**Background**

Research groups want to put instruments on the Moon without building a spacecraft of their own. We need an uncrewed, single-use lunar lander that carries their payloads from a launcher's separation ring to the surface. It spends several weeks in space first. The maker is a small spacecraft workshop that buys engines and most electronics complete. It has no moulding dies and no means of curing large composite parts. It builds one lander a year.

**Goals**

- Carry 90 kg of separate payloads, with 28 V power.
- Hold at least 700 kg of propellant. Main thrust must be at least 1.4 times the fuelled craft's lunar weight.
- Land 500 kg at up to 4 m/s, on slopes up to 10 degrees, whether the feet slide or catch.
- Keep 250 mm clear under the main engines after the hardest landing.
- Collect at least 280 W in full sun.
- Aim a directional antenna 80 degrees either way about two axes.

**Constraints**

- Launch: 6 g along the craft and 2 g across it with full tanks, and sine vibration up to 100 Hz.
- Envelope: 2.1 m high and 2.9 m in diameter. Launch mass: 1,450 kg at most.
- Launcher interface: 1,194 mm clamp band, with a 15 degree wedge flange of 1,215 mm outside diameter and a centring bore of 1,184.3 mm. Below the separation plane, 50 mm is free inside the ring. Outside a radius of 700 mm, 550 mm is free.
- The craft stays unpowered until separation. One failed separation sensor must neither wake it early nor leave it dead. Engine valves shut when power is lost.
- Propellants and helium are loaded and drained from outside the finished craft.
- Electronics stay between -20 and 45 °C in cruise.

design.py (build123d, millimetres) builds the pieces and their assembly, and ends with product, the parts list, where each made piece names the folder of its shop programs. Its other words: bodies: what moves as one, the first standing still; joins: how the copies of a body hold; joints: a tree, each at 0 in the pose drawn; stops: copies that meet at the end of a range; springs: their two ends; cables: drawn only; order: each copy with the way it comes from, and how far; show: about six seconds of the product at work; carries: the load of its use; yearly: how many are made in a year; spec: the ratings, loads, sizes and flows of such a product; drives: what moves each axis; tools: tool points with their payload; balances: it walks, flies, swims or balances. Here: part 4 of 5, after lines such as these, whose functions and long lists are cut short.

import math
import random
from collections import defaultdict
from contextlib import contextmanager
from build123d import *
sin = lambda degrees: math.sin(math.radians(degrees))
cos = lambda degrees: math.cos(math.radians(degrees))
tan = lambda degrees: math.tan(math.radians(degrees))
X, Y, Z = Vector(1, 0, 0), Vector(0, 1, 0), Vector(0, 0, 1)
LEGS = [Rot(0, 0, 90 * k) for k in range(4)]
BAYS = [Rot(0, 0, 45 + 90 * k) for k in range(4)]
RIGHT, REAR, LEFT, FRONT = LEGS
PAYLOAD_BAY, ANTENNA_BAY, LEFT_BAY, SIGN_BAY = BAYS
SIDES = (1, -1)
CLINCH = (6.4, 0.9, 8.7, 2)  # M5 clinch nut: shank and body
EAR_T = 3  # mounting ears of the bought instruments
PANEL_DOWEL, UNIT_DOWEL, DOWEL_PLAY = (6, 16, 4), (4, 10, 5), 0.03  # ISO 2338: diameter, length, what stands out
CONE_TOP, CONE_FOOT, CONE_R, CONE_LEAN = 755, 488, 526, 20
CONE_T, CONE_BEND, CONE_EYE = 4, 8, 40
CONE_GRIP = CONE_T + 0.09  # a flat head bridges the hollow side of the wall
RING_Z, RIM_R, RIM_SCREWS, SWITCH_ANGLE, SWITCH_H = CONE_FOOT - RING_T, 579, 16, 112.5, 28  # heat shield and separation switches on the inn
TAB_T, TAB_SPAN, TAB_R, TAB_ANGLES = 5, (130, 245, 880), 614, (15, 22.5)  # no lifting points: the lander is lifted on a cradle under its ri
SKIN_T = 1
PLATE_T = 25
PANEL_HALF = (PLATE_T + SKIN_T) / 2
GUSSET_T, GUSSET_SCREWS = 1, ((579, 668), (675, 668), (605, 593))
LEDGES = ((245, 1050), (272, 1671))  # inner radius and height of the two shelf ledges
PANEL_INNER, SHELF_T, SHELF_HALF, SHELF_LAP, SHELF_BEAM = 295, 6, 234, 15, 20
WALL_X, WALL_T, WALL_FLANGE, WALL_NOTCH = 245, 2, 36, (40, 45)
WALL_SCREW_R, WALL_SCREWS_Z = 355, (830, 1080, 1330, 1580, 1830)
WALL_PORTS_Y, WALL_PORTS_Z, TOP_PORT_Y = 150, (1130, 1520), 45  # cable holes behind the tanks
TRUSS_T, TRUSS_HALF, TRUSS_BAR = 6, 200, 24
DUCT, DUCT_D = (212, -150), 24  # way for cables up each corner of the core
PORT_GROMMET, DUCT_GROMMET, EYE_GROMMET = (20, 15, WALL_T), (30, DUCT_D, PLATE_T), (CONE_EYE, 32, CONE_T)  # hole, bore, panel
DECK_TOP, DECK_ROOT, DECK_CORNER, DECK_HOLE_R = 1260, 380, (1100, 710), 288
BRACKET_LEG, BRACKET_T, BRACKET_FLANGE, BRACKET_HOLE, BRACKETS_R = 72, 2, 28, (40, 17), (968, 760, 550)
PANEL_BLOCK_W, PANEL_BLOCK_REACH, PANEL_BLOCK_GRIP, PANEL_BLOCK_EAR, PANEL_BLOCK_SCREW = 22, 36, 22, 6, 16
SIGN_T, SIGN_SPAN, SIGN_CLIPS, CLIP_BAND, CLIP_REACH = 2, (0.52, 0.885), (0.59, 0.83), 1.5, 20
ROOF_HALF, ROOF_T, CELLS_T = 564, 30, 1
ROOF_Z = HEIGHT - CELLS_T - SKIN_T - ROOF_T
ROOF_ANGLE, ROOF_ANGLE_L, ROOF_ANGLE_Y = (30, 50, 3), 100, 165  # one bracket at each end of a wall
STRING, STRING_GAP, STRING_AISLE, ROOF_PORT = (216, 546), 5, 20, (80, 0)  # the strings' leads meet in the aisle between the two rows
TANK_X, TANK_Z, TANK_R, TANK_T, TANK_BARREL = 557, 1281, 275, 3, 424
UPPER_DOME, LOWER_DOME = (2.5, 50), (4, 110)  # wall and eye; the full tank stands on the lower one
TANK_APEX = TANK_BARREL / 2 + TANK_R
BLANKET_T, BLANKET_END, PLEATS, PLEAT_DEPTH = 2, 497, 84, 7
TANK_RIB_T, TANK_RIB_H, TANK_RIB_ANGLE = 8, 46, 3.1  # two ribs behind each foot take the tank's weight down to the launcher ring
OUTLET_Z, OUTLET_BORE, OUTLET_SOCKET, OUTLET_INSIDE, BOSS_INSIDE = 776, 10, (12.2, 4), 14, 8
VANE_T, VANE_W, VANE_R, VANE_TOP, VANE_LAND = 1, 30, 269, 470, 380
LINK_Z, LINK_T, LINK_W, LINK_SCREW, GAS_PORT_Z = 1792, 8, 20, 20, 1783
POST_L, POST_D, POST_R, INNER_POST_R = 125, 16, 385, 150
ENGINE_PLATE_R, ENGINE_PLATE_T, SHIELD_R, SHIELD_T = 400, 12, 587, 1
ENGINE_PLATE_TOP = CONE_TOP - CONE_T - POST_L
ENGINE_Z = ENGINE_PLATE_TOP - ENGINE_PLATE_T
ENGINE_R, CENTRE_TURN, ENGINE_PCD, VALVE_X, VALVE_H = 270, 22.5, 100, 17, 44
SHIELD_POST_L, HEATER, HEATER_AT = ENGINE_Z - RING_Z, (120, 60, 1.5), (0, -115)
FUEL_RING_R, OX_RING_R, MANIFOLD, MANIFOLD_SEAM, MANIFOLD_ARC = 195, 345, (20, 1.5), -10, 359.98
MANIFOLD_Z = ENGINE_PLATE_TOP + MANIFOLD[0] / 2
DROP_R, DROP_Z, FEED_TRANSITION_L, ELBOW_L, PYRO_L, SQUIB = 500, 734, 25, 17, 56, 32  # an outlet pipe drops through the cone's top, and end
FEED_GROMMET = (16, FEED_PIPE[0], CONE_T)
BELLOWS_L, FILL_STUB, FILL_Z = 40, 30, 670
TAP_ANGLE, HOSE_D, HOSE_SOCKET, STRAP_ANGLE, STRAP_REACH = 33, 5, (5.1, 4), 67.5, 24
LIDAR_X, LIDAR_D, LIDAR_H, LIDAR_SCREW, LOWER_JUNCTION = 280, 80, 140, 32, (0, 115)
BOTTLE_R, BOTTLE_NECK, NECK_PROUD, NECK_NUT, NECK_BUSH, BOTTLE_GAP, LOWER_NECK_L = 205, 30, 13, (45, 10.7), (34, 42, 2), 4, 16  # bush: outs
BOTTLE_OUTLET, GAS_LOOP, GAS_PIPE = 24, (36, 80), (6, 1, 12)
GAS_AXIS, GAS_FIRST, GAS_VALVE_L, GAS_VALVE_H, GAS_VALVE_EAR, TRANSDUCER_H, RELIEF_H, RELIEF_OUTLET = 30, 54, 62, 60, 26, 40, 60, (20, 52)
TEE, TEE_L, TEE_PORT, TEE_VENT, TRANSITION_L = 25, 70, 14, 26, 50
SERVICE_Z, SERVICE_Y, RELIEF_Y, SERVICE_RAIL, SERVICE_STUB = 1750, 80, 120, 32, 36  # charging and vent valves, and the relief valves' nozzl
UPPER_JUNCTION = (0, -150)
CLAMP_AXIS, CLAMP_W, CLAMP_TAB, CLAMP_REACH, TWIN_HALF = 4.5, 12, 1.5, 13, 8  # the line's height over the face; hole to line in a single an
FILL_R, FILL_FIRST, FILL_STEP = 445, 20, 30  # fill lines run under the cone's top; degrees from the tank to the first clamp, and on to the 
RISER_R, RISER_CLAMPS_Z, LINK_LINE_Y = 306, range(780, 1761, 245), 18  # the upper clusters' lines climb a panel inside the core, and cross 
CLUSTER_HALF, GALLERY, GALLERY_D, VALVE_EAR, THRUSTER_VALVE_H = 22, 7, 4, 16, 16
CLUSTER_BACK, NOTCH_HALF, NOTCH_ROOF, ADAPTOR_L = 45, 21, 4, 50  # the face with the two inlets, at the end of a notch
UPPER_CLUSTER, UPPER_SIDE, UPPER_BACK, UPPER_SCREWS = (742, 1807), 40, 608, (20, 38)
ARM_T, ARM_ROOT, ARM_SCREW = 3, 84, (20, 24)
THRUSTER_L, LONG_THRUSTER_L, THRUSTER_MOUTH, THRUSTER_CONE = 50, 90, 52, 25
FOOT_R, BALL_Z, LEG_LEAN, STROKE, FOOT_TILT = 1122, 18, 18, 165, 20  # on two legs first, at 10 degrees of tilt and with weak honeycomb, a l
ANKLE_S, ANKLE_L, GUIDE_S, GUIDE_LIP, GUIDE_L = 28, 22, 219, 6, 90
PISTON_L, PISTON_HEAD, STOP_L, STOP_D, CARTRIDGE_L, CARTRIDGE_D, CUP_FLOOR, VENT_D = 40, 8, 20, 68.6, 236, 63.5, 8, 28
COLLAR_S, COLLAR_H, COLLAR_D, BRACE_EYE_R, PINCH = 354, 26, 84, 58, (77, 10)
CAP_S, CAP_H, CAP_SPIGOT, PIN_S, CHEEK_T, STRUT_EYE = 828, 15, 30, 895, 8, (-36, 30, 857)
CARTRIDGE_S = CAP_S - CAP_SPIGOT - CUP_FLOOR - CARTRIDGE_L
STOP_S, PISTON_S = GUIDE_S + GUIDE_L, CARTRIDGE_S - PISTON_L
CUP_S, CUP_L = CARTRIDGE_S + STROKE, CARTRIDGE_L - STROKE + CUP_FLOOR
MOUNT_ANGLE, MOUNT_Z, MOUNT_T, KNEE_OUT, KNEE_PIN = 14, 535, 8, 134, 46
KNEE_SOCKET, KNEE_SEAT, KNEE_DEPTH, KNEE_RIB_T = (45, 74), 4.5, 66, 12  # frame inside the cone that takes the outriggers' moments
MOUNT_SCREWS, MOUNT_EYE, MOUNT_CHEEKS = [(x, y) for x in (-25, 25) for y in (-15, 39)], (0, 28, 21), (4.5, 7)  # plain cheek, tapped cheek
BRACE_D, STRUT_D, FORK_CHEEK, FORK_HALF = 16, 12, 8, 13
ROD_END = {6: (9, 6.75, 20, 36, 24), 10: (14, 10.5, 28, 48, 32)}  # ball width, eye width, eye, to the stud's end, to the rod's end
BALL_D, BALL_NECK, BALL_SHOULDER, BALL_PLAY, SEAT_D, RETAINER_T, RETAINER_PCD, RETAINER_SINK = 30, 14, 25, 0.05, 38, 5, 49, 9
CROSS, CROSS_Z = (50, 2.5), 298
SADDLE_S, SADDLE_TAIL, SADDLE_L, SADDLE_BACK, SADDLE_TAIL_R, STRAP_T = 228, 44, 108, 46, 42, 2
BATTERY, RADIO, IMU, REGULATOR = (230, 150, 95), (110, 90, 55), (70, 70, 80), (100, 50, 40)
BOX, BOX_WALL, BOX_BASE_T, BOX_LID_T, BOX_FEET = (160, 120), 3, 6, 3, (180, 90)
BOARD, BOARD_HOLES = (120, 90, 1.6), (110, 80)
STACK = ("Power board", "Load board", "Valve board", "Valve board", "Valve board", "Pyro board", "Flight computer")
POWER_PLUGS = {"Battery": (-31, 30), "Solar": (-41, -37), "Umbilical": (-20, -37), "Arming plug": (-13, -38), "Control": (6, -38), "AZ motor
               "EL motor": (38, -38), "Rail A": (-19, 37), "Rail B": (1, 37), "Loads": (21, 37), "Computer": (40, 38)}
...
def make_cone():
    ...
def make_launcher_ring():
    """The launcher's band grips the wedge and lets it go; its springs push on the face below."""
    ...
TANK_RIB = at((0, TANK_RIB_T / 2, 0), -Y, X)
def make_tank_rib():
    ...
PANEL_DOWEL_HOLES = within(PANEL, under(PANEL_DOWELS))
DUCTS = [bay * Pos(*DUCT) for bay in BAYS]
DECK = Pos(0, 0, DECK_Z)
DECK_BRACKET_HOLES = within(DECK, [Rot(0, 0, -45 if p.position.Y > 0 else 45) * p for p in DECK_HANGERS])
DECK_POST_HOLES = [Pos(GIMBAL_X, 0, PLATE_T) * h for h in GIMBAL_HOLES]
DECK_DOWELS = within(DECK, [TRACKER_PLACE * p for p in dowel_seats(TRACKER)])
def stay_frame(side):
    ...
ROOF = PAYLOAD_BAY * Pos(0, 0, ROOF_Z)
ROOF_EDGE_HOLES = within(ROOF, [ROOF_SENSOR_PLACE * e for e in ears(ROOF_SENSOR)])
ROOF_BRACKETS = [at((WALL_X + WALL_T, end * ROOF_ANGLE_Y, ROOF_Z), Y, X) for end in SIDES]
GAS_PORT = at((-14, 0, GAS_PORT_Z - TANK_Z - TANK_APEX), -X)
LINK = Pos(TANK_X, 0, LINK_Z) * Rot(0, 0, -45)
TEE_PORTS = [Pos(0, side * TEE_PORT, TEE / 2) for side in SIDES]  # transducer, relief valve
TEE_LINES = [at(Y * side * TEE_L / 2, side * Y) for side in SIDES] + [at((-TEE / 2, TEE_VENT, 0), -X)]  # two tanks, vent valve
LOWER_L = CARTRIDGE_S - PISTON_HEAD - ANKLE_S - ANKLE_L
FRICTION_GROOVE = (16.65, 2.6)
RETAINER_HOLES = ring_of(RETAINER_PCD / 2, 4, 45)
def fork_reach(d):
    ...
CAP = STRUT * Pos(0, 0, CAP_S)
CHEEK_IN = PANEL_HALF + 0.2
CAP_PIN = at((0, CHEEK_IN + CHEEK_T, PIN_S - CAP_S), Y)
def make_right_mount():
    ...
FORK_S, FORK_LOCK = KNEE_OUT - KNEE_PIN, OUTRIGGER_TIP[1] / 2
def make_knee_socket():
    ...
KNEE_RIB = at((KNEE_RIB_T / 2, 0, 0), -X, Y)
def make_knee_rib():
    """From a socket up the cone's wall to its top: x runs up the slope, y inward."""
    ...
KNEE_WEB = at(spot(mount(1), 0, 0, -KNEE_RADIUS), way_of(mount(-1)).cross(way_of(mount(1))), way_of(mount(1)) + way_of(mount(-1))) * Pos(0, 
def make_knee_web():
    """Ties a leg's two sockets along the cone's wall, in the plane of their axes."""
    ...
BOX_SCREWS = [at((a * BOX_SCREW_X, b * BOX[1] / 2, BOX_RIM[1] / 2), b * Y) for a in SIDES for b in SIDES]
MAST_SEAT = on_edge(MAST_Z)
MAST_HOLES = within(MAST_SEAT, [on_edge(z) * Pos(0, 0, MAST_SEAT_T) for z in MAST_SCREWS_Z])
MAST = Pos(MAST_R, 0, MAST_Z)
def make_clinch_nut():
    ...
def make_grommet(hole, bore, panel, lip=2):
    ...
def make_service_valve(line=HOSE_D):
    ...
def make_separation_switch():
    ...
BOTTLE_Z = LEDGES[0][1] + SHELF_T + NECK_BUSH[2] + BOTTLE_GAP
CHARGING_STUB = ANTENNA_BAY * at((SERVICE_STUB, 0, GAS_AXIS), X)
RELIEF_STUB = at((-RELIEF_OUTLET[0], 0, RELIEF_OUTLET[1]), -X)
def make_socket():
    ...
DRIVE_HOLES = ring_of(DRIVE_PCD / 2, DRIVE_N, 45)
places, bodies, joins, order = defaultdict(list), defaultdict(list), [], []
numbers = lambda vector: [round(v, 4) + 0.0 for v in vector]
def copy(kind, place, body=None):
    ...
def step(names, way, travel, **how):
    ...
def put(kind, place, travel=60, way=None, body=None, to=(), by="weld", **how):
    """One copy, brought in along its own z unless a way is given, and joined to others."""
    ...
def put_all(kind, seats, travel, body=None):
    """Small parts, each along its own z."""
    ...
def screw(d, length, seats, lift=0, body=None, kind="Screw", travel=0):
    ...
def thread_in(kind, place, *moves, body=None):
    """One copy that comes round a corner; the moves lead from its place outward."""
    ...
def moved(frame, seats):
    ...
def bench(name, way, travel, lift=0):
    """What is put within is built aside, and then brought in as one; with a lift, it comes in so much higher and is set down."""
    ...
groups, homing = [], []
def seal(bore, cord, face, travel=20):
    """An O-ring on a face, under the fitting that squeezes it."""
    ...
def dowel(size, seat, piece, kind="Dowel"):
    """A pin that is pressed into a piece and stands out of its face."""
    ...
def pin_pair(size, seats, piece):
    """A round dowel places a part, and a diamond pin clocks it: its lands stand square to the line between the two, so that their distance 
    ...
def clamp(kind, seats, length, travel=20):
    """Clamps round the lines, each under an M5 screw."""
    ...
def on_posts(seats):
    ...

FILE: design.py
def build_base():
    cone, ribs = put("Cone", CONE), []
    for leg in LEGS:
        sockets = []
        for seat in moved(leg, [mount(side) for side in SIDES]):
            sockets.append(put("Knee socket", seat * Pos(0, 0, -KNEE_SEAT), 100, -way_of(seat), to=[cone]))
            put("Knee rib", seat * KNEE_RIB, 100, -way_of(seat), to=[cone, sockets[-1]])
        put("Knee web", leg * KNEE_WEB, 100, -way_of(leg * KNEE_WEB), to=[cone, *sockets])
    for frame in [bay * Rot(0, 0, side * TANK_RIB_ANGLE) for bay in BAYS for side in SIDES]:
        ribs.append(put("Tank rib", frame * TANK_RIB, 300, -Z, to=[cone]))
    put("Launcher ring", RING, way=-Z, to=[cone, *ribs])
    for kind, unit in FLOOR_UNITS.items():
        for seat in under(moved(unit, FLOOR_HOLES[kind]), CONE_T):
            put("Clinch nut", seat, 300, to=[cone], by="press")
    for seat in under(sum(FILL_CLAMPS, []), CONE_T):
        put("Clinch nut", seat, 20, to=[cone], by="press")
    pin_pair(UNIT_DOWEL, IMU_DOWELS, cone)
    for bay in BAYS:
        put("Feed grommet", bay * DROP, 20, to=[cone], by="snap")
    put("Eye grommet", CONE, 20, to=[cone], by="snap")
    for seat in (ARMING_SEAT, UMBILICAL_SEAT):
        put("Socket", seat, 60, -way_of(seat))
    for kind, seat in zip(2 * ("Fuel fill valve", "Oxidiser fill valve"), FILL_VALVES):
        put(kind, seat)
    for seat in moved(RING, SWITCHES):
        thread_in("Separation switch", seat, Z * 40, -level(seat.position, 0) * 0.3, -Z * 150)
    for leg in LEGS:
        for side, kind in zip(SIDES, ("Right mount", "Left mount")):
            seat = leg * mount(side)
            put(kind, seat)
            screw(5, 20, [seat * Pos(*p) for p in MOUNT_SCREWS], MOUNT_T)
            put_all("Lock nut M5", under([seat * Pos(*p) for p in MOUNT_SCREWS], CONE_GRIP + 0.62), 110)
            axis = at(seat.position, way_of(seat), way_of(leg * brace_pins(side)[1]))
            with bench("outrigger", way_of(seat), 120):
                put("Outrigger", axis)
                put("Knee fork", axis * Pos(0, 0, FORK_S), 30)
                screw(5, 30, [axis * at((15, 0, FORK_S + FORK_LOCK), X)], kind="Set screw")
            put_all("Lock nut M12", under([seat], KNEE_SEAT + KNEE_SOCKET[1]), 40)


def build_avionics():
    box = FLOOR_UNITS["Box"]
    with bench("avionics", Z, 200):
        put("Box base", box)
        put_all("Short standoff", moved(box, corners(BOARD_HOLES, BOX_BASE_T)), 10)
        for kind, z in zip(STACK, BOARDS_Z):
            put(kind, box * Pos(0, 0, z), 10)
            put_all("Long standoff" if kind == STACK[-1] else "Standoff", moved(box, corners(BOARD_HOLES, z + BOARD[2])), 10)
        put("Box sleeve", box * Pos(0, 0, BOX_BASE_T), BOX_H + 10)
        screw(4, 10, moved(box * Pos(0, 0, BOX_BASE_T), BOX_SCREWS))
        with bench("lid", Z, 20):
            put("Box lid", LID)
            for p in SOCKETS.values():
                put("Socket", LID * Pos(*p), 20, -Z)
        screw(3, 8, moved(LID, corners(BOARD_HOLES)), BOX_LID_T)
    screw(5, 12, moved(box, FLOOR_HOLES["Box"]), BOX_BASE_T)
    for kind in ("Battery", "Transponder", "Inertial unit", "Charge regulator"):
        put(kind, FLOOR_UNITS[kind], 200)
        screw(5, 10, moved(FLOOR_UNITS[kind], FLOOR_HOLES[kind]), EAR_T)
    put_all("Plug", [LID * Pos(*p) for p in SOCKETS.values()], 15)

def build_panels():
    for leg in LEGS:
        with bench("panel", Z, 300):
            panel = put("Shear panel", leg * PANEL)
            put("Panel skin", leg * PANEL * Pos(0, 0, PLATE_T), to=[panel], by="glue")  # in dabs, so that the pockets vent
            pin_pair(PANEL_DOWEL, moved(leg * PANEL, PANEL_DOWEL_HOLES), panel)
            for side in SIDES:
                put("Gusset", leg * PANEL * Pos(0, 0, -GUSSET_T if side > 0 else 2 * PANEL_HALF), 20, way_of(leg, side * Y))
                screw(4, 12, [leg * on_panel(side, *p) for p in GUSSET_SCREWS], GUSSET_T, kind="Button screw")
        screw(6, 16, under(moved(leg, PANEL_FEET), CONE_T))
        screw(8, 20, under(moved(leg, PANEL_SLANT_FEET), CONE_GRIP))


def build_helium():
    lower = put("Bottle shelf", Pos(0, 0, LEDGES[0][1]), 900)
    screw(5, 16, [leg * LEDGE_HOLES[0] for leg in LEGS], SHELF_T)
    put("Neck bush", Pos(0, 0, LEDGES[0][1] + SHELF_T), 900, to=[lower], by="glue")
    with bench("bottle", Z, 900):
        put("Helium bottle", Pos(0, 0, BOTTLE_Z))
        upper = put("Valve shelf", Pos(0, 0, LEDGES[1][1]))
        put("Neck nut", VALVE_SHELF, 20)
        for seat in moved(VALVE_SHELF, DUCTS):
            put("Duct grommet", seat, 40, to=[upper], by="snap")
    screw(5, 35, [leg * LEDGE_HOLES[1] for leg in LEGS], PLATE_T)
    seal(14, 2, BOTTLE_TOP, 200)
    first = put("Bottle valve", BOTTLE_TOP, 200)
    for turn, circuit, tee in zip((RIGHT, LEFT), (GAS_VALVES[:3], GAS_VALVES[3:]), GAS_TEES):
        last = put("Gas loop", VALVE_SHELF * turn * Pos(0, 0, GAS_AXIS), 200, to=[first])
        for kind, valve in zip(("Gas control valve", "Gas latch valve", "Gas pyro valve"), circuit):
            last = put(kind, VALVE_SHELF * valve, 200, to=[last])
            screw(5, 10, moved(VALVE_SHELF * valve, GAS_VALVE_HOLES), EAR_T)
        put("Gas tee", tee, 200, to=[last])
    for tee in GAS_TEES:
        for kind, port in zip(("Transducer", "Relief valve"), moved(tee, TEE_PORTS)):
            seal(11, 1.5, port, 200)
            put(kind, port, 200)
    put("Junction box", JUNCTIONS[1], 200)
    screw(5, 10, moved(JUNCTIONS[1], ears(JUNCTION)), EAR_T)
    put_all("Clamp post", moved(VALVE_SHELF, GAS_CLAMPS), 200)
    clamp("Twin clamp", on_posts(moved(VALVE_SHELF, GAS_CLAMPS)), 16, 200)
    for leg in RISER_LEGS:
        clamp("Twin clamp", moved(leg, RISER_CLAMPS), 20)


def both_panels(bay):
    """The frames of the two panels that bound a bay, each with the side that faces it."""
    return [(bay * Rot(0, 0, -45 * side), side) for side in SIDES]


def build_core():
    for bay in BAYS:
        with bench("wall", way_of(bay, X), 600, lift=CLINCH[3] + 1):
            kind = "Rear" if bay is ANTENNA_BAY else "Core"
            wall = put(f"{kind} wall", bay * WALL)
            for grommet, ports in (("Port grommet", WALL_PORTS), ("Line grommet", LINE_PORTS)):
                for y, z in ports:
                    put(grommet, bay * WALL * Pos(y, z - CONE_TOP, WALL_T), 10, to=[wall], by="snap")
            put(f"{kind} truss", bay * WALL * Pos(0, 0, -TRUSS_T), way=-way_of(bay, X), to=[wall], by="glue")
        screw(5, 12, [leg * on_panel(side, WALL_SCREW_R, z) for leg, side in both_panels(bay) for z in WALL_SCREWS_Z], WALL_T)
    for bay in BAYS:
        for seat in moved(bay, ROOF_BRACKETS):
            put("Roof bracket", seat, way=Z)
        screw(5, 12, moved(bay, ROOF_WALL_HOLES), WALL_T + ROOF_ANGLE[2])
    for kind, seat in zip(("Relief nozzle", "Vent valve", "Charging valve", "Vent valve", "Relief nozzle"), moved(ANTENNA_BAY, SERVICE_SEATS)):
        put(kind, seat)
    hatch = ANTENNA_BAY * WALL * Pos(0, 0, WALL_T)
    put("Hatch", hatch, 600)
    screw(5, 10, moved(hatch, HATCH_HOLES), WALL_T, travel=600)


def build_engines():
    plate = Pos(0, 0, ENGINE_PLATE_TOP)
    with bench("engine bay", -Z, 400):
        floor, engines = put("Engine plate", Pos(0, 0, ENGINE_Z)), []
        for engine in ENGINES:
            engines.append(put("Main engine", engine, 80, -Z))
            screw(6, 20, moved(engine, ENGINE_HOLES), ENGINE_PLATE_T)
        put("Heater", plate * Pos(*HEATER_AT), to=[floor], by="glue")
        rings = [put(kind, Pos(0, 0, MANIFOLD_Z)) for kind in ("Oxidiser ring", "Fuel ring")]
        put_all("Pipe strap", moved(plate, STRAPS), 30)
        screw(5, 10, [plate * s * Pos(-STRAP_REACH, 0) for s in STRAPS], 1.5)
        put("Junction box", JUNCTIONS[0])
        screw(5, 10, moved(JUNCTIONS[0], ears(JUNCTION)), EAR_T)
        put("Lidar", Pos(0, 0, ENGINE_Z) * LIDAR, way=-Z)
        screw(5, 20, moved(plate, LIDAR_HOLES))
        for kind, seats, way in (("Post", HANGERS, Z), ("Shield post", SHIELD_POSTS, -Z)):
            for seat in seats:
                put(kind, seat * at((0, 0, ENGINE_PLATE_TOP if way == Z else ENGINE_Z), way), 20)
                screw(5, 20, [seat * at((0, 0, ENGINE_Z if way == Z else ENGINE_PLATE_TOP), -way)])
        for engine, name in zip(ENGINES, engines):
            kinds = ("Centre oxidiser pipe", "Centre fuel pipe") if engine is ENGINES[-1] else ("Engine pipe",) * 2
            for kind, turn, ring in zip(kinds, (0, 180), rings):
                put(kind, engine * Rot(0, 0, turn) * Pos(VALVE_X, 0, VALVE_H), to=[name, ring])
        put_all("Clamp post", moved(plate, LOWER_CLAMPS), 20)
        clamp("Twin clamp", on_posts(moved(plate, LOWER_CLAMPS)), 16)
        for bay, valve, kind, ring in zip(BAYS, FEED_VALVES, 2 * ("Fuel feed", "Oxidiser feed"), 2 * rings[::-1]):
            last, out = put(kind, bay * Pos(FEED_START.position), 20, to=[ring]), way_of(bay, X)
            for part, seat in (("Feed bellows", bay * FEED_START), ("Feed valve", valve), ("Feed elbow", bay * Pos(DROP_R, 0, FEED_Z))):
                last = put(part, seat, 20, out, to=[last])
    screw(5, 16, [Pos(0, 0, CONE_TOP) * seat for seat in HANGERS])
    clamp("Line clamp", sum(FILL_CLAMPS, []), 10)


def build_decks():
    for bay in BAYS:
        for leg, side in both_panels(bay):
            for r in BRACKETS_R:
                put("Deck bracket", leg * at((r, side * PANEL_HALF, DECK_Z), -X, Y if side > 0 else -Z), way=way_of(leg, side * Y))
            screw(5, 12, [leg * on_panel(side, r - BRACKET_HOLE[1], DECK_Z - BRACKET_HOLE[0]) for r in BRACKETS_R], BRACKET_T)
        deck = put("Rear deck" if bay in BAYS[:2] else "Deck", bay * DECK, 700)
        if bay in BAYS[:2]:
            put("Deck grommet", bay * DECK * Pos(*DECK_PORT, PLATE_T), 40, to=[deck], by="snap")
        if bay is ANTENNA_BAY:
            pin_pair(UNIT_DOWEL, moved(bay * DECK, DECK_DOWELS), deck)
        screw(5, 12, moved(bay * DECK, DECK_BRACKET_HOLES), BRACKET_T, travel=100)


def build_tanks():
    for n, bay in enumerate(BAYS, 1):
        tank = bay * Pos(TANK_X, 0, TANK_Z)
        down = tank * Rot(180, 0, 0)
        with bench("tank", Z, 1200):
            low = put("Lower dome", tank * Pos(0, 0, LOWER_DOME[0] - TANK_APEX))
            outlet = put("Outlet boss", bay * OUTLET, 20, to=[low])
            for kind in ("Outlet screen", "Tank trap"):
                put(kind, tank * Pos(0, 0, OUTLET_INSIDE - TANK_APEX), 300, to=[outlet])
            shell, vanes = put("Tank shell", tank * Pos(0, 0, -TANK_BARREL / 2), to=[low]), []
            for turn in BAYS:  # clear of the shell's seam
                vanes.append(put("Tank vane", tank * turn * at((0, VANE_T / 2, 0), -Y, X), 2 * TANK_APEX, Z, to=[outlet, shell, *vanes[-1:]]))
            top = put("Upper dome", down * Pos(0, 0, UPPER_DOME[0] - TANK_APEX), TANK_R + 10, Z, to=[shell])
            boss = put("Gas boss", tank * Pos(0, 0, TANK_APEX), 20, to=[top])
            put("Transition tube", tank * Pos(0, 0, TANK_APEX) * GAS_PORT * Pos(0, 0, -HOSE_SOCKET[1]), 20, to=[boss])
            drop = put("Outlet pipe", bay * Pos(OUTLET_START), 20, way_of(bay, -X), to=[outlet])
            put("Feed transition", bay * at((DROP_R, 0, DROP_Z), -Z), 20, to=[drop, f"Feed elbow-{n}"])
            blanket = put("Tank blanket", down, BLANKET_END + 100)
            put("Tank blanket", tank, BLANKET_END + 60, to=[blanket], by="sew")
            joins.append([blanket, shell, "glue"])
            with bench("foot", -Z, 60):
                dowel(UNIT_DOWEL, bay * FOOT_DOWEL, put("Tank foot", bay * FOOT))
            screw(10, 30, [bay * FOOT_SCREW], travel=70)
        screw(6, 12, under(moved(bay, FOOT_HOLES), CONE_GRIP))
        with bench("link", Z, 120):
            link = put("Tank link", bay * LINK)
            for frame, side in both_panels(bay):
                seat = frame * on_panel(side, TANK_R_ON_PANEL, LINK_MIDDLE)
                put("Link foot", seat, 20, -way_of(seat), to=[link])
        screw(5, 20, [frame * on_panel(side, *hole) for frame, side in both_panels(bay) for hole in LINK_HOLES], LINK_T)
        put("Lock nut M10", bay * Pos(TANK_X, 0, LINK_Z + LINK_T), 20)
    for bay, _ in UPPER_CLUSTERS:
        clamp("Line clamp", moved(bay, LINK_CLAMPS), 10)


def build_stays():
    clips = {(FRONT, 1): SIGN_CLIP_PLACES[0], (RIGHT, -1): SIGN_CLIP_PLACES[1]}
    for leg in LEGS:
        for side in SIDES:
            top, foot = moved(leg, stay_blocks(side))
            run = (foot.position - top.position).normalized()
            with bench("stay", way_of(leg, side * Y) + Z, 100):
                put("Panel block", top)
                tube = put("Right stay" if side > 0 else "Left stay", leg * stay_frame(side), 40)
                screw(5, 25, [top * PANEL_BLOCK_LOCK], kind="Set screw")
                for seat in clips.get((leg, side), []):
                    put("Sign clip", seat, 450, run, to=[tube], by="clamp")
                put("Deck block", foot, 40, run)
                screw(5, 25, [foot * DECK_BLOCK_LOCK], kind="Set screw")
            for seat in moved(top, PANEL_BLOCK_HOLES):
                thread_in("Screw M5x16", seat * Pos(0, 0, PANEL_BLOCK_EAR), way_of(seat) * 22, (seat.position - top.position) * 2, way_of(leg, X) * 500)
            screw(5, 35, under(moved(foot, DECK_BLOCK_HOLES), PLATE_T))
    seats = [clip * CLIP_HOLE for pair in SIGN_CLIP_PLACES for clip in pair]
    put("Sign plate", SIGN)
    screw(4, 12, seats, SIGN_T, kind="Button screw")
    for seat in under(seats, 2 * CLIP_BAND):
        thread_in("Lock nut M4", seat, way_of(seat) * 30, way_of(SIGN, Y) * math.copysign(400, spot(SIGN.inverse(), seat.position).Y))


def fit_thrusters(faces, ports, long):
    for port in ports:
        seal(9, 1.5, port, 100)
        put("Line adaptor", port, 100)
    for k, face in enumerate(faces):
        for side in SIDES:
            seal(4, 1, face * Pos(side * GALLERY, side * GALLERY))
        put("Long thruster" if k in long else "Thruster", face, 20)
        for side in SIDES:  # behind the nozzle, for a ball-ended key
            thread_in("Screw M3x8", face * Pos(side * VALVE_EAR, 0, EAR_T), way_of(face) * 10, way_of(face, Y) * THRUSTER_MOUTH / 2, way_of(face) * 100)


def build_clusters():
    for (bay, hand), kind in zip(LOWER_CLUSTERS, ("Front lower cluster", "Rear lower cluster")):
        with bench("cluster", way_of(bay, X), 150):
            put(kind, bay * LOWER_HUB)
            fit_thrusters(moved(bay * LOWER_HUB, lower_faces(hand)), moved(bay * LOWER_HUB, cluster_ports(hand, -1)), (0, 1))
        screw(6, 16, under(moved(bay, LOWER_HOLES), CONE_GRIP))
    for (bay, hand), kind in zip(UPPER_CLUSTERS, ("Front upper cluster", "Rear upper cluster")):
        with bench("cluster", Z, 150):
            put(kind, bay * UPPER_HUB)
            for leg, side in both_panels(bay):
                put("Cluster arm", leg * at((ARM_R, side * PANEL_HALF, UPPER_CLUSTER[1]), X, side * Y), way=way_of(bay, -side * Y))
            screw(5, 12, moved(bay, UPPER_HOLES), ARM_T)
            fit_thrusters(moved(bay * UPPER_HUB, upper_faces(hand)), moved(bay * UPPER_HUB, cluster_ports(hand, 1)), (0,))
        screw(5, 12, [leg * on_panel(side, *hole) for leg, side in both_panels(bay) for hole in ARM_HOLES], ARM_T)
    shield = Pos(0, 0, RING_Z - SHIELD_T)
    put("Heat shield", shield, 100, -Z)
    screw(5, 10, under(moved(shield, SHIELD_POSTS + RIM_HOLES)))


def build_drive(frame, fixed, turning):
    """One axis of the gimbal: housing, gear motor, bearing and spindle."""
    housing = put("Gimbal housing", frame, body=fixed)
    step([copy("Gearbox", frame, fixed), copy("Motor", frame, fixed), copy("Motor shaft", frame, turning)], -way_of(frame), 30)
    screw(3, 10, moved(frame, DRIVE_HOLES), GIMBAL_FLANGE[1], fixed)
    seat = frame * Pos(0, 0, GIMBAL_H - BEARING_B)
    rings = [copy("Bearing outer ring", seat, fixed), copy("Bearing inner ring", seat, turning), copy("Bearing balls", seat, fixed)]
    with bench("spindle", way_of(frame), 35):
        spindle = put("Gimbal spindle", frame, body=turning, to=[rings[1]], by="press")
        put("Dowel 4x10", frame * HOMING_PIN * Pos(0, 0, -5.5), 10, body=turning, to=[spindle], by="press")
        step(rings, -way_of(frame), 30)  # a sleeve presses on the inner ring, with the spindle's flange on the anvil
    joins.append([rings[0], housing, "glue"])  # the outer ring slides into its seat, with retaining compound
    screw(5, 16, moved(frame, HOMING_STOPS), HOMING_TIP + 16 - GIMBAL_D / 2, fixed, "Set screw")
    homing.append([f"{kind}-{len(places[kind]) - back}" for kind, back in (("Dowel 4x10", 0), ("Set screw M5x16", 1), ("Set screw M5x16", 0))])
    screw(4, 6, [frame * at((DRIVE_FLAT - DRIVE_SHAFT / 2 + 6, 0, SPINDLE_LOCK), X)], body=turning, kind="Set screw")


def build_antenna():
    posts = moved(ANTENNA_BAY * DECK, DECK_POST_HOLES)
    put_all("Post", posts, 20)
    screw(5, 35, under(posts, PLATE_T))
    with bench("drive", Z, 700):
        build_drive(AZIMUTH, None, "yoke")
    screw(5, 16, moved(AZIMUTH, GIMBAL_HOLES), GIMBAL_FLANGE[1], travel=60)
    put("Yoke", YOKE, 700, body="yoke")
    screw(4, 10, moved(YOKE, SPINDLE_HOLES), YOKE_T, "yoke", travel=120)
    with bench("drive", way_of(ELEVATION), 140):
        build_drive(ELEVATION, "yoke", "array")
    screw(5, 16, moved(ELEVATION, GIMBAL_HOLES), GIMBAL_FLANGE[1], "yoke", travel=60)
    put_all("Lock nut M5", under(moved(ELEVATION, GIMBAL_HOLES), YOKE_T), 120, "yoke")
    with bench("array", way_of(ELEVATION), 100):
        put("Array bracket", ARRAY_BRACKET, body="array")
        put("Antenna array", ARRAY_BRACKET * ARRAY_SEAT, 20, body="array")
        screw(4, 10, under([ARRAY_BRACKET * ARRAY_SEAT * Pos(*p) for p in ARRAY_SCREWS], YOKE_T), body="array")
    for seat in moved(ARRAY_BRACKET, SPINDLE_HOLES):
        thread_in("Screw M4x10", seat * Pos(0, 0, YOKE_T), way_of(seat) * 120, Z * 700, body="array")


def build_equipment():
    units = [("Sun sensor", FRONT * SUN_SENSOR_PLACE, SUN_SENSOR), ("Camera", ANTENNA_BAY * CAMERA_PLACE, CAMERA), ("Star tracker", ANTENNA_BAY * TRACKER_PLACE, TRACKER)]
    for kind, seat, size in units + [("Panel payload", seat, PANEL_BOX) for seat in PANEL_BOXES]:
        put(kind, seat, 20)
        screw(5, 12, moved(seat, ears(size)), EAR_T)
    put("Guard hoop", PANEL * Pos(0, 0, -HOOP_T), 20, Y)
    screw(5, 16, [on_panel(1, *p) for p in HOOP_SCREWS], HOOP_T)
    for kind, (seat, seats) in DECK_UNITS.items():
        put(kind, Pos(0, 0, DECK_TOP) * seat, 20)
        screw(5, 16, moved(Pos(0, 0, DECK_TOP) * seat, seats), EAR_T)
    for kind, leg in (("Mast arm", REAR), ("Mast cover", FRONT)):
        put(kind, leg * MAST_SEAT, 20)
        screw(5, 20, moved(leg * MAST_SEAT, MAST_HOLES))
    put("Mast", REAR * MAST, 20)
    screw(5, 16, under([REAR * MAST], 6))


def build_roof():
    with bench("roof", Z, 100):
        roof = put("Roof", ROOF)
        skin = put("Roof skin", ROOF * Pos(0, 0, ROOF_T), to=[roof], by="glue")  # in dabs, so that the pockets vent
        for seat in GridLocations(STRING[0] + STRING_GAP, STRING[1] + STRING_AISLE, 5, 2):
            put("Solar string", ROOF * Pos(0, 0, ROOF_T + SKIN_T) * seat, to=[skin], by="glue")
        put("Roof grommet", ROOF * Pos(*ROOF_PORT, ROOF_T + SKIN_T), 40, to=[roof], by="snap")
        put("Roof sun sensor", ROOF_SENSOR_PLACE, 20)
        screw(5, 10, moved(ROOF, ROOF_EDGE_HOLES), EAR_T)
    for bay in BAYS:
        for seat in moved(bay, ROOF_HANGERS):
            thread_in("Screw M5x12", seat * Pos(0, 0, ROOF_ANGLE[2]), -Z * 16, way_of(bay, X) * 700)


def build_link(kind, pins, d, way):
    """A rod with its two rod ends."""
    with bench(kind.lower(), way, 30):
        put(kind, pins[0] * at((ROD_END[d][4], 0, 0), X))
        for pin in pins:
            put(f"Rod end M{d}", pin, 25, -way_of(pin, X))

def build_leg(n, leg):
    lower, foot, up = f"leg {n}", f"foot {n}", way_of(leg * STRUT)
    ball, station = leg * Pos(FOOT_R, 0, BALL_Z), lambda s: leg * STRUT * Pos(0, 0, s)
    braces = [moved(leg, brace_pins(side)) for side in SIDES]
    with bench("leg", way_of(braces[1][1]).cross(way_of(braces[0][1])), 300):  # along both knee forks
        put("Footpad", leg * Pos(FOOT_R, 0), body=foot)
        put("Ball seat", ball, 30, body=foot)
        put("O-ring 29x2", ball * Pos(0, 0, -FRICTION_GROOVE[1] / 2), 10, body=foot)
        put("Ball stud", station(0), 30, Z, lower)
        thread_in("Ball retainer", ball, Z * 4, up * 8, way_of(leg, X) * -2.3, up * 60, body=foot)
        screw(4, 12, moved(ball, RETAINER_HOLES), RETAINER_T, foot, "Flat screw")
        ankle = put("Ankle", station(ANKLE_S), 30, body=lower)
        inner = put("Lower tube", station(ANKLE_S + ANKLE_L), 40, body=lower, to=[ankle])
        guide = put("Guide", station(GUIDE_S), LOWER_L)
        put("Stop ring", station(STOP_S), LOWER_L, body=lower, to=[inner], by="glue")
        put("Piston", station(PISTON_S), PISTON_L + 10, body=lower, to=[inner], by="glue")
        outer = put("Upper tube", station(GUIDE_S + GUIDE_LIP), LOWER_L, to=[guide], by="glue")
        collar = put("Collar", station(COLLAR_S), 500, to=[outer], by="clamp")
        joins.append([collar, outer, "glue"])  # the clamp alone would slip under the braces' pull
        screw(5, 20, [station(COLLAR_S) * PINCH_HOLE])
        for kind, s in (("Crush cartridge", CARTRIDGE_S), ("Cartridge cup", CUP_S)):
            put(kind, station(s), CAP_S - s + 10)
        put("Leg cap", station(CAP_S), 40)
        screw(6, 10, moved(leg * STRUT, CAP_LOCKS), -0.2, kind="Set screw")
        for pins in braces:
            build_link("Brace", pins, 10, way_of(pins[0], X))
            screw(10, 35, pins[:1], fork_reach(10) + FORK_CHEEK)
    screw(10, 55, [leg * CAP * CAP_PIN])
    put_all("Lock nut M10", under([leg * CAP * CAP_PIN], 2 * (CHEEK_IN + CHEEK_T)), 20)
    screw(10, 30, [pins[1] for pins in braces], fork_reach(10) + FORK_CHEEK)
    for side in SIDES:
        struts = moved(leg, strut_pins(side))
        build_link("Strut", struts, 6, way_of(leg * mount(side)))
        screw(6, 20, [struts[0] * Pos(0, 0, ROD_END[6][0] / 2), struts[1] * Pos(0, 0, fork_reach(6) + MOUNT_CHEEKS[0])])
    wrap = copy("Leg wrap", station(COLLAR_S + COLLAR_H))
    order.append({"put": [wrap], "in_place": "wound"})
    joins.append([wrap, outer, "glue"])


def build_cross():
    with bench("cross", -Z - X, 400):
        beam = put("Cross beam", Pos(0, 0, CROSS_Z))
        arms = {leg: put("Cross arm", leg * Pos(0, 0, CROSS_Z), way=way_of(leg, X), to=[beam]) for leg in (REAR, FRONT)}
        for leg in LEGS:
            put("Saddle", leg * STRUT * Pos(0, 0, SADDLE_S), way=way_of(leg, X), to=[arms.get(leg, beam)])


def strap_cross(n, leg):
    strap = copy("Cross strap", leg * STRUT * Pos(0, 0, SADDLE_S + 2))
    order.append({"put": [strap], "in_place": "wound"})
    joins.extend([strap, f"{other}-{n}", "tie"] for other in ("Saddle", "Upper tube"))


def build_tabs():
    for side, tab in zip(SIDES, (Pos(0, 0, RING_Z - TAB_T), Pos(0, 0, RING_Z) * Rot(0, 180, 0))):
        put("Handling tab", tab, 40, side * X)
        screw(6, 12, [at((side * x, y, RING_Z - TAB_T), -Z) for x, y in TAB_HOLES])


LID = FLOOR_UNITS["Box"] * Pos(0, 0, BOX_BASE_T + BOX_H)
ARMING_SEAT, UMBILICAL_SEAT = (seat * Pos(0, 0, -CONE_GRIP - 0.1) for seat in (ARMING, UMBILICAL))
VALVE_SHELF = Pos(0, 0, LEDGES[1][1] + PLATE_T)
BOTTLE_TOP = VALVE_SHELF * Pos(0, 0, NECK_PROUD)
GAS_TEES = [VALVE_SHELF * turn * Pos(GAS_FIRST + 3 * GAS_VALVE_L + TEE / 2, 0, GAS_AXIS) for turn in (RIGHT, LEFT)]
JUNCTIONS = [Pos(*LOWER_JUNCTION, ENGINE_PLATE_TOP), VALVE_SHELF * Pos(*UPPER_JUNCTION)]
ARRAY_BRACKET = ELEVATION * Pos(0, 0, GIMBAL_STACK)

build_base()
build_avionics()
build_panels()
build_helium()
build_core()
build_engines()
build_decks()
build_antenna()
build_equipment()
build_tanks()
build_stays()
build_clusters()
build_roof()
for number, frame in enumerate(LEGS, 1):
    build_leg(number, frame)
    if number == 1:
        build_cross()
    strap_cross(number, frame)
build_tabs()
put("Arming plug", ARMING_SEAT, 60)

# ---------------------------------------------------------------- harness and hoses
# Rails
#   solar: ten strings in parallel, 34 V 9.5 A, by the solar cable, the charge regulator and a blocking diode on the power board to the battery
#   battery: 28 V 840 Wh. Nothing draws on it until the three transistor switches of the power board close: that takes the arming plug and either of two
#     chains of two separation switches. Two latches then hold them on from the rails, whatever the switches do. Pulling the plug drops them,
#     and the engine, thruster and helium control valves spring shut
#   umbilical: charges the battery through a diode, closes the bus's switch alone for tests on the ground, and has an RS-422 link to the computer
#   bus: first switch, 10 A at most; one fuse each for gimbal, load board and computer, whose feed has a diode and capacitors for 25 ms
#   rail A: second switch, 15 A fuse; valve board 1, 8 A, and the pyro board, 1 A in single pulses before the engines run
#   rail B: third switch, 15 A fuse; valve boards 2 and 3, 10 A with every valve open
#   load board: a fuse, a switch and a shunt for each of 13 loads. The computer works the switches and reads every current, the bus's voltage and the battery's thermistor
# Loads, with the contacts that they take of a socket's 24. Every valve has its own pair of wires and its own 2 A fuse
#   engines trunk, lower junction box: 10 engine valves 1 A from valve boards 1 and 2 (20), heaters (2)
#   lower trunk, lower junction box: 6 thruster valves 0.5 A from valve board 2 (12), heaters (2), lidar, load board and computer (6)
#   upper trunk, upper junction box: 6 thruster valves and 2 helium control valves 1 A from valve board 3 (16), heaters (2), 2 transducers to the computer (4)
#   pyro trunk, to both junction boxes: 7 initiators, each on its own output of a 0.39 J capacitor bank (14); opening and closing coils of 2 latch valves, 1 A (8).
#     Both leads of an initiator are switched: it fires only with rail A live, the bank armed by the computer, and its own high-side and low-side switch on
#   gimbal cable: azimuth and elevation motors, 1 A, limited to 2 A, from two bridges on the power board (4); their encoders to the computer (8).
#     Each axis is homed against a stop; the 100:1 gearing holds the array without a brake
#   inertial, radio, sensors, optics, panel and payloads cables: six contacts for each unit, from its output on the load board and by RS-422 from the computer
#   mast and array: transponder, by coaxial cables
#   heaters, 50 W in all, each under its own thermostat: battery, engine plate, the valves of engines and thrusters, and the tape on their lines
# Each of the battery's poles has ten wires and ten contacts. The strips that join the solar strings in the roof's aisle aren't drawn
# The hoses are 5 mm stainless lines, welded at each end to a stub or into a socket and clamped on the way; they are drawn as cables, without their heater tape
# The charging line holds the bottle's full pressure, and is of the gas loops' 6 x 1 tube

cables = []
WIRE, POWER, COAX, HOSE = "light grey plastic", "red plastic", "dark grey plastic", "stainless steel"


def rounded(d, corners, body="frame"):
    """Points and directions along a run whose corners are rounded to five diameters."""
    line = [Vector(p) for p in corners]
    ways = [(b - a).normalized() for a, b in zip(line, line[1:])]
    run = [(line[0], ways[0])]
    for k, (before, after) in enumerate(zip(ways, ways[1:]), 1):
        room = min((line[k] - run[-1][0]).length, (line[k + 1] - line[k]).length * (0.9 if k == len(ways) - 1 else 0.5))
        cut = min(5 * d * tan(before.get_angle(after) / 2), room)
        run += [(line[k] - before * cut, before), (line[k] + after * cut, after)]
    run.append((line[-1], ways[-1]))
    return [[body, numbers(p), numbers(way)] for k, (p, way) in enumerate(run) if k == 0 or (p - run[k - 1][0]).length > 1]


def cable(d, finish, *corners, more=()):
    cables.append({"d": d, "finish": finish, "through": rounded(d, corners) + list(more)})


def arch(start, end, z):
    """Up from one place, across at height z, and on to the other."""
    return start, level(start, z), level(end, z), end


def lane(bay, turn, z):
    """One of the ways side by side in a duct."""
    return spot(bay, DUCT[0] + 5.5 * cos(turn), DUCT[1] + 5.5 * sin(turn), z)


def to_panel(bay, start, z, side=1):
    """From a duct through the wall's port, and over to the panel's face."""
    leg = bay * Rot(0, 0, -45 * side)
    return [level(start, z), level(start, z) + way_of(bay, X) * 70, spot(leg, 430, side * (PANEL_HALF + 8), z)], leg


def to_box(bay, start, z, side, where):
    """On to the inner face of a payload box on that panel."""
    run, leg = to_panel(bay, start, z, side)
    end = spot(leg, where[0] - PANEL_BOX[1] / 2, side * (PANEL_HALF + 8), where[1] + 40)
    return *run, end - way_of(leg, X) * 40, end


def under_deck(bay, start, z, aside):
    """From a duct along the panel and up through the deck's port."""
    run, leg = to_panel(bay, start, z)
    port = spot(bay, DECK_PORT[0] + aside[0], aside[1], DECK_TOP)
    return [*run, spot(leg, 860, PANEL_HALF + 8, z), level(port, DECK_Z - 35), port]


def wire_box():
    """Inside the avionics box: each lead leaves its board sideways and climbs along the wall."""
    board = lambda k: BOARDS_Z[k] + BOARD[2]
    plug = lambda k, p: Vector(p[0], -p[1], board(k) + 5)
    aside = lambda p, y: Vector(70, p.Y, p.Z) if p.X > 50 else Vector(p.X, math.copysign(y, p.Y), p.Z)
    lead = lambda d, finish, *corners: cable(d, finish, *[spot(FLOOR_UNITS["Box"], p) for p in corners])
    between = lambda d, finish, a, b, y: lead(d, finish, a, aside(a, y), aside(b, y), b)
    sockets, computer = {name: Vector(*p, BOX_BASE_T + BOX_H - 7.5) for name, p in SOCKETS.items()}, board(len(STACK) - 1)
    to_socket = lambda d, finish, a, name, y: lead(d, finish, a, aside(a, y), level(aside(a, y), computer + 7), level(sockets[name], computer + 7), sockets[name])
    on_computer = lambda p: Vector(min(p.X, 45), math.copysign(BOARD[1] / 2 - 4, p.Y), computer + 1.5)
    power = {name: plug(0, p) for name, p in POWER_PLUGS.items()}
    for pole, side in enumerate(SIDES):
        start, end = power["Battery"] + Y * pole * BATTERY_POLES, sockets["Battery"] - Y * side * BATTERY_POLES / 2
        wall = Vector(BATTERY_LEAD_X, start.Y, start.Z)
        lead(BATTERY_LEAD, POWER, start, wall, level(wall, computer - 4), end - Z * 8, end)
    for d, name in ((3, "Solar"), (3, "Umbilical"), (2, "Arming plug")):
        to_socket(d, POWER, power[name], name, 54.5)
    for name in ("AZ motor", "EL motor"):
        to_socket(2, POWER, power[name], "Gimbal", 54.5)
    for finish, name in ((POWER, "Computer"), (WIRE, "Control")):
        between(2, finish, power[name], on_computer(power[name]), 55)
    for name, sockets_of in LOADS.items():
        for socket in sockets_of:
            to_socket(1.6, POWER, plug(1, LOAD_OUTPUTS[name]), socket, 53.4)
    to_socket(1.6, WIRE, plug(1, THERMISTOR_PLUG), "Battery", 0)
    feeds = [("Loads", *LOAD_PLUGS.values())] + [(f"Rail {rail}", *VALVE_PLUGS.values()) for rail in "ABBA"]
    for k, (source, inlet, control) in enumerate(feeds, 1):
        between(2.5, POWER, power[source], plug(k, inlet), 50)
        between(2, WIRE, plug(k, control), on_computer(plug(k, control)), 55)
    for n, trunk in enumerate(VALVE_TRUNKS):
        k, output = divmod(n, len(VALVE_OUTPUTS))
        to_socket(1.6, WIRE, plug(STACK.index("Valve board") + k, VALVE_OUTPUTS[output]), trunk, 52 - 1.6 * k)
    for output in PYRO_OUTPUTS + LATCH_OUTPUTS:
        to_socket(1.6, WIRE, plug(STACK.index("Pyro board"), output), "Pyro", 47.2)
    for name in ("Inertial", "Radio", "Payloads", "Gimbal", "Panel", "Sensors", "Optics", "Umbilical", "Lower", "Upper"):
        lead(3, WIRE, level(sockets[name], computer) + Y * 4, sockets[name] + Y * 4)


def wire_core():
    plugs = {name: spot(LID, *p, PLUG_TOP) for name, p in SOCKETS.items()}
    top = lambda kind, size, x=0: spot(FLOOR_UNITS[kind], x, 0, size[2])
    low = LEDGES[0][1] - 66
    rise = lambda name, duct, z: (plugs[name], level(plugs[name], z), level(duct, z))
    cable(7, WIRE, *arch(plugs["Battery"], top("Battery", BATTERY, -56), low))
    cable(5, WIRE, *arch(plugs["Inertial"], top("Inertial unit", IMU), low + 8))
    cable(5, WIRE, *arch(plugs["Radio"], top("Transponder", RADIO, -30), low + 14))
    eyes = [p.position for p in ring_of(9, 5, 18)]
    for k, (name, lift) in enumerate((("Lower", 0), ("Pyro", -6), ("Engines", 16))):
        junction, z = spot(JUNCTIONS[0], 14 * k - 14, 0, JUNCTION[2]), CONE_TOP - 35
        cable(7, WIRE, *rise(name, eyes[k], low + lift), level(eyes[k], z), level(junction, z), junction)
    for name, seat, eye, z in (("Arming plug", ARMING_SEAT, eyes[3], CONE_TOP - 22), ("Umbilical", UMBILICAL_SEAT, eyes[4], CONE_TOP - 16)):
        back = spot(seat, 0, 0, -7.5)
        turn = back - way_of(seat) * 70
        cable(4, POWER, *rise(name, eye, low - 14), level(eye, z), level(turn, z), turn, back)
    switches = [spot(RING * seat, 0, 0, SWITCH_H) for seat in SWITCHES]
    first = switches[0]
    back, over, inward = spot(ARMING_SEAT, 0, -4, -7.5), first.Z + 20, lambda angle, z: Vector(460 * cos(angle), 460 * sin(angle), z)
    cable(3, POWER, back, back - way_of(ARMING) * 40, inward(145, 600), inward(120, over), level(first, over), first)
    for k, (a, b) in enumerate(zip(switches, switches[1:])):
        cable(3, POWER, a, level(a, over), *[inward(SWITCH_ANGLE + 90 * k + turn, over) for turn in range(0, 91, 30)], level(b, over), b)
    for d, name, turn, x, z in ((7, "Upper", 90, 0, ROOF_Z - 30), (4, "Pyro", 270, -14, ROOF_Z - 38)):
        junction, duct = spot(JUNCTIONS[1], x, 0, JUNCTION[2]), lane(SIGN_BAY, turn, 0)
        cable(d, WIRE, *rise(name, duct, low + d), level(duct, z), level(junction, z), junction)
    port, duct = spot(ROOF, *ROOF_PORT, ROOF_T + SKIN_T), lane(ANTENNA_BAY, 90, 0)
    cable(5, WIRE, *arch(plugs["Solar"], top("Charge regulator", REGULATOR, -25), low + 16))
    solar = top("Charge regulator", REGULATOR, 25)
    cable(5, WIRE, solar, level(solar, low + 22), level(duct, low + 22), level(duct, ROOF_Z - 42), level(port, ROOF_Z - 42), port)

    duct, z = lane(PAYLOAD_BAY, 180, 0), WALL_PORTS_Z[0]
    run, fork = under_deck(PAYLOAD_BAY, duct, z + 2, (0, 0)), level(duct, z - 50)
    cable(5, WIRE, *rise("Payloads", duct, low + 28), *run)
    for kind, face in (("Small payload", Y * SMALL_BOX[1] / 2), ("Large payload", X * LARGE_BOX[0] / 2 + Y * 40)):
        end = spot(DECK_UNITS[kind][0], face + Z * (DECK_TOP + 16))
        cable(3, WIRE, run[-1], level(run[-1], end.Z), end + face.normalized() * 30, end)
    other = spot(PAYLOAD_BAY, DUCT[0], -DUCT[1], fork.Z + 20)
    cable(3, WIRE, fork, *to_box(PAYLOAD_BAY, duct, z - 3, 1, LOW_BOX_AT))
    cable(3, WIRE, fork, fork + Z * 20, other, *to_box(PAYLOAD_BAY, other, z, -1, LOW_BOX_AT))
    duct = lane(LEFT_BAY, 115, 0)
    cable(3, WIRE, *rise("Panel", duct, low + 20), *to_box(LEFT_BAY, duct, z, 1, LOW_BOX_AT))

    duct = lane(ANTENNA_BAY, 255, 0)
    fork, other = spot(ANTENNA_BAY, 1060, TRACKER_AT[1], DECK_Z - 20), spot(ANTENNA_BAY, DUCT[0], -DUCT[1], z - 30)
    run, leg = to_panel(ANTENNA_BAY, other, z, -1)
    cable(4, WIRE, *rise("Optics", duct, low + 58), level(duct, other.Z), other, *run, spot(leg, 860, -PANEL_HALF - 8, z), spot(ANTENNA_BAY, 900, 400, fork.Z), fork)
    for seat, size in ((CAMERA_PLACE, CAMERA), (TRACKER_PLACE, TRACKER)):
        end = spot(ANTENNA_BAY * seat, 0, -size[1] / 2, 20)
        cable(3, WIRE, fork, end - way_of(ANTENNA_BAY, X) * 30, end)

    duct, z = lane(SIGN_BAY, 180, 0), WALL_PORTS_Z[1]
    fork = level(duct, z - 150)
    cable(5, WIRE, *rise("Sensors", duct, low + 34), fork)
    cable(3, WIRE, fork, *to_box(SIGN_BAY, duct, z, 1, HIGH_BOX_AT))
    other, end = spot(LEFT_BAY, DUCT[0], -DUCT[1], z - 50), spot(FRONT, SUN_SENSOR_AT[0] - SUN_SENSOR[1] / 2, -PANEL_HALF - 8, SUN_SENSOR_AT[1])
    cable(3, WIRE, fork, fork + Z * 30, other, *to_panel(LEFT_BAY, other, z, -1)[0], end - way_of(FRONT, X) * 40, end)
    end, high = spot(ROOF_SENSOR_PLACE, 0, -ROOF_SENSOR[1] / 2, 8), ROOF_Z - 16
    cable(3, WIRE, fork, level(duct, high), *[spot(ANTENNA_BAY, x, TOP_PORT_Y, z) for x, z in ((210, high), (210, GAS_PORT_Z), (300, GAS_PORT_Z), (380, high))],
          level(end, high), end)

    feed, duct = top("Transponder", RADIO, 30), lane(ANTENNA_BAY, 180, 0)
    end = spot(REAR * MAST, -6, 17, 8)
    cable(3, COAX, feed, level(feed, low + 40), level(duct, low + 40), *to_panel(ANTENNA_BAY, duct, z)[0], spot(REAR, 640, PANEL_HALF + 6, z + 50), level(end, MAST_Z + 8) + way_of(REAR, Y - X * 3) * 8, end)
    wire_gimbal(plugs["Gimbal"], top("Transponder", RADIO, 10), low)


def wire_gimbal(plug, feed, low):
    duct = lane(ANTENNA_BAY, 330, 0)
    run = under_deck(ANTENNA_BAY, duct, WALL_PORTS_Z[0] - 2.5, (0, -3))
    cable(4, WIRE, plug, level(plug, low + 46), level(duct, low + 46), *run)
    tail = Pos(0, -DRIVE_MOTOR * 0.2, -DRIVE_GEAR - DRIVE_CAN - DRIVE_ENC - 2)
    end = spot(AZIMUTH * tail, -7.5, 0, 0)
    cable(3, WIRE, run[-1], level(run[-1], end.Z), end - way_of(AZIMUTH, X) * 20, end)
    loop = lambda y: [spot(AZIMUTH, -70, y, -POST_L), spot(AZIMUTH, -70, y, 20 - POST_L), spot(AZIMUTH, -150, y, 60 - POST_L), spot(AZIMUTH, -150, y, 90 - POST_L)]  # slack for both axes
    end = spot(ELEVATION * tail, 0, 0, -2.5)
    on_yoke = [spot(YOKE, 50, -22, 10), spot(YOKE, 25, -22, 10), spot(YOKE, -5, -48, 10), spot(YOKE, -60, -48, 10), spot(YOKE, -190, 0, 10), spot(YOKE, -190, 0, end.Z - YOKE.position.Z), end]
    cable(3, WIRE, *loop(-3), more=rounded(3, on_yoke, "yoke"))
    duct = lane(ANTENNA_BAY, 30, 0)
    run = under_deck(ANTENNA_BAY, duct, WALL_PORTS_Z[0] + 3, (0, 3))
    array = ARRAY_BRACKET * ARRAY_SEAT
    cable(3, COAX, feed, level(feed, low + 52), level(duct, low + 52), *run, *loop(3)[1:],
          more=rounded(3, [spot(array, 90, 0, -40), spot(array, 90, 0, 0)], "array"))


def upper_leads(hub, root, hand):
    """From the end of a cluster's cable to its roll, radial and axial valves."""
    z, out = root[2], CLUSTER_HALF + 11
    lead = lambda *corners: cable(2, "black rubber", *[spot(hub, *p) for p in (root, (root[0] + 12, root[1], z), *corners)])
    lead((-26, hand * out, z), (0, hand * out, z), (0, hand * out, -12))
    lead((-26, -hand * 30, z), (out, -hand * 30, z), (out, -hand * 30, 0), (out, -hand * 12, 0))
    lead((-26, -hand * out, z), (0, -hand * out, z), (0, -hand * out, out), (0, -hand * 12, out))


def lower_leads(hub, root, hand):
    """From the end of a cluster's cable, along its underside, to its three valves."""
    *canted, axial = moved(hub, lower_faces(hand))
    for face in canted:
        end = spot(face, 0, 0, 11) - Z * 12
        cable(2, "black rubber", root, level(end - way_of(face) * 30, root.Z), level(end, root.Z), end)
    cable(2, "black rubber", root, level(axial.position, root.Z) - way_of(hub, X) * 12)


def wire_valves():
    ways = [[spot(box, x, y, JUNCTION[2]) for y in (-17, 17) for x in range(-45, 46, 9)] for box in JUNCTIONS]
    nearest = lambda k, point: ways[k].pop(min(range(len(ways[k])), key=lambda n: (ways[k][n] - point).length))
    z = CONE_TOP - 42
    for end in [spot(engine, side * VALVE_X, 10, VALVE_H - 10) for engine in ENGINES for side in SIDES] + [spot(LIDAR_PORT, 0, 0, ENGINE_Z), Vector(*HEATER_AT, ENGINE_PLATE_TOP + 8)]:
        cable(3, WIRE, *arch(nearest(0, end), end, z))
    for bay, valve, (way, _) in zip(BAYS, FEED_VALVES, FILLS):
        squib = valve * Pos(SQUIB, 0, -PYRO_L / 2)
        start = nearest(0, squib.position)
        cable(3, WIRE, start, level(start, z + 16), spot(bay, 400, -way * (SQUIB + 28), z + 16), spot(squib, 28, 0, 0), squib.position)
    for bay, hand in LOWER_CLUSTERS:
        port = spot(bay * LOWER_PORT, 0, 0, -CONE_T / 2)
        start, out, root = nearest(0, port), way_of(bay, X), port + way_of(bay, X) * 5
        cable(4, WIRE, start, level(start, z + 22), spot(bay, 410, -135, z + 22), spot(bay, 410, -135, port.Z), port - out * 70, root)
        lower_leads(bay * LOWER_HUB, root, hand)
    z = GAS_PORT_Z + 36
    for end in [spot(VALVE_SHELF * valve, 0, 0, GAS_VALVE_H) for valve in [Pos(), *GAS_VALVES]] + [spot(tee * TEE_PORTS[0], 0, 0, TRANSDUCER_H) for tee in GAS_TEES]:
        cable(3, WIRE, *arch(nearest(1, end), end, z))
    for bay, hand in UPPER_CLUSTERS:
        root = spot(bay * UPPER_HUB, -70, 27, GAS_PORT_Z - 3 - UPPER_CLUSTER[1])
        start = nearest(1, root)
        cable(4, WIRE, start, level(start, root.Z - 6), spot(bay, 150, TOP_PORT_Y, root.Z - 6), *[spot(bay, x, TOP_PORT_Y, root.Z) for x in (200, 300)], root)
        upper_leads(bay * UPPER_HUB, tuple(spot((bay * UPPER_HUB).inverse(), root)), hand)


def hose(*corners):
    cable(HOSE_D, HOSE, *corners)


def stub(place):
    """A line's first two corners, from the end of its stub."""
    return [place.position, spot(place, 0, 0, 5 * HOSE_D)]


def to_bulkhead(seat):
    """A line's last two corners, at the stub behind a valve or nozzle in a wall."""
    return stub(seat * at((0, 0, -SERVICE_STUB), -Z))[::-1]


def through(seat, x, way, reach=30):
    """The corners before and after a clamp."""
    return [spot(seat, x, side * way * reach, CLAMP_AXIS) for side in (-1, 1)]

def lay_gas_lines():
    *across, rear = on_posts(moved(VALVE_SHELF, GAS_CLAMPS))
    to_tank = lambda bay: [spot(bay, x, 0, GAS_PORT_Z) for x in (180, TANK_X + GAS_PORT.position.X + HOSE_SOCKET[1] - TRANSITION_L)]
    for way, tee, near, far in zip(SIDES, GAS_TEES, (PAYLOAD_BAY, ANTENNA_BAY), (LEFT_BAY, SIGN_BAY)):
        start, corner = stub(tee * TEE_LINES[way < 0])
        hose(start, corner, level(corner, GAS_PORT_Z), *to_tank(near))
        start, corner = stub(tee * TEE_LINES[way > 0])
        run = [through(seat, way * TWIN_HALF, way, 15)[k] for k, seat in enumerate(across[::way])]
        hose(start, corner, level(corner, run[0].Z), *run, *to_tank(far))
    fuel_relief, fuel_vent, charging, vent, relief = (to_bulkhead(seat) for seat in moved(ANTENNA_BAY, SERVICE_SEATS))
    vents, reliefs = ([stub(tee * port) for tee in GAS_TEES] for port in (TEE_LINES[2], TEE_PORTS[1] * RELIEF_STUB))
    cable(GAS_PIPE[0], HOSE, *stub(VALVE_SHELF * CHARGING_STUB), *charging)
    hose(*vents[0], Vector(190, 50, vents[0][0].Z), *through(rear, -TWIN_HALF, 1), *fuel_vent)
    hose(*reliefs[0], *through(rear, TWIN_HALF, 1), *fuel_relief)
    hose(*vents[1], *[(-178, y, SERVICE_Z + 14) for y in (-TEE_VENT, 30)], *vent)
    hose(*reliefs[1], *relief)


def lay_propellant_lines():
    for feed, valve, seats, (way, _) in zip(FEED_VALVES, FILL_VALVES, FILL_CLAMPS, FILLS):
        run = [p for seat in seats for p in through(seat, CLAMP_REACH, -way, FILL_R * tan(FILL_STEP / 4))]
        hose(*stub(feed * at((-FILL_STUB, 0, -PYRO_L / 2), -X)), *run, *to_bulkhead(valve))
    for n, (radius, side) in enumerate(zip((FUEL_RING_R, OX_RING_R), SIDES)):
        tap_of = lambda bay: spot(bay * Rot(0, 0, TAP_ANGLE - 45), radius, 0, MANIFOLD_Z + MANIFOLD[0] / 2)
        to_inlet = lambda hub, hand, up: stub(hub * cluster_ports(hand, up)[n] * Pos(0, 0, ADAPTOR_L))[::-1]
        for (bay, hand), seat in zip(LOWER_CLUSTERS, on_posts(moved(Pos(0, 0, ENGINE_PLATE_TOP), LOWER_CLAMPS))):
            start, run, end = tap_of(bay), through(seat, -side * TWIN_HALF, -1, 15), to_inlet(bay * LOWER_HUB, hand, -1)
            hose(start, level(start, run[0].Z), *run, level(end[0] + way_of(bay, -X * 30 - Y * 25), end[0].Z - side * 6), *end)
        for (bay, hand), leg in zip(UPPER_CLUSTERS, RISER_LEGS):
            start, z, lane_of = tap_of(bay), CONE_TOP - 29 - 4 * side, side * hand
            riser = spot(leg * RISER_CLAMPS[0], -lane_of * TWIN_HALF, 0, CLAMP_AXIS)
            out = [spot(bay, x, lane_of * LINK_LINE_Y, LINK_LINE_Z) for x in (DUCT[0] - lane_of * 5, TANK_X + 20)]
            hose(start, level(start, z), level(riser, z), level(riser, LINK_LINE_Z), *out, *to_inlet(bay * UPPER_HUB, hand, 1))


wire_box()
wire_core()
wire_valves()
lay_gas_lines()
lay_propellant_lines()


def copies(kind, piece):
    return [place * piece for place in places[kind]]


if __name__ == "__main__":
    assembly = Compound(children=[
        *copies("Cone", make_cone()),  # Cone
        *copies("Knee socket", make_knee_socket()),  # Knee socket
        *copies("Knee rib", make_knee_rib()),  # Knee rib
        *copies("Knee web", make_knee_web()),  # Knee web
        *copies("Tank rib", make_tank_rib()),  # Tank rib
        *copies("Launcher ring", make_launcher_ring()),  # Launcher ring
        *copies("Clinch nut", make_clinch_nut()),  # Clinch nut
        *copies("Eye grommet", make_grommet(*EYE_GROMMET)),  # Eye grommet
        *copies("Feed grommet", make_grommet(*FEED_GROMMET)),  # Feed grommet
        *copies("Socket", make_socket()),  # Socket
        *copies("Fuel fill valve", make_service_valve()),  # Fuel fill valve
        *copies("Oxidiser fill valve", make_service_valve()),  # Oxidiser fill valve
        *copies("Separation switch", make_separation_switch()),  # Separation switch
        *copies("Right mount", make_right_mount()),  # Right mount
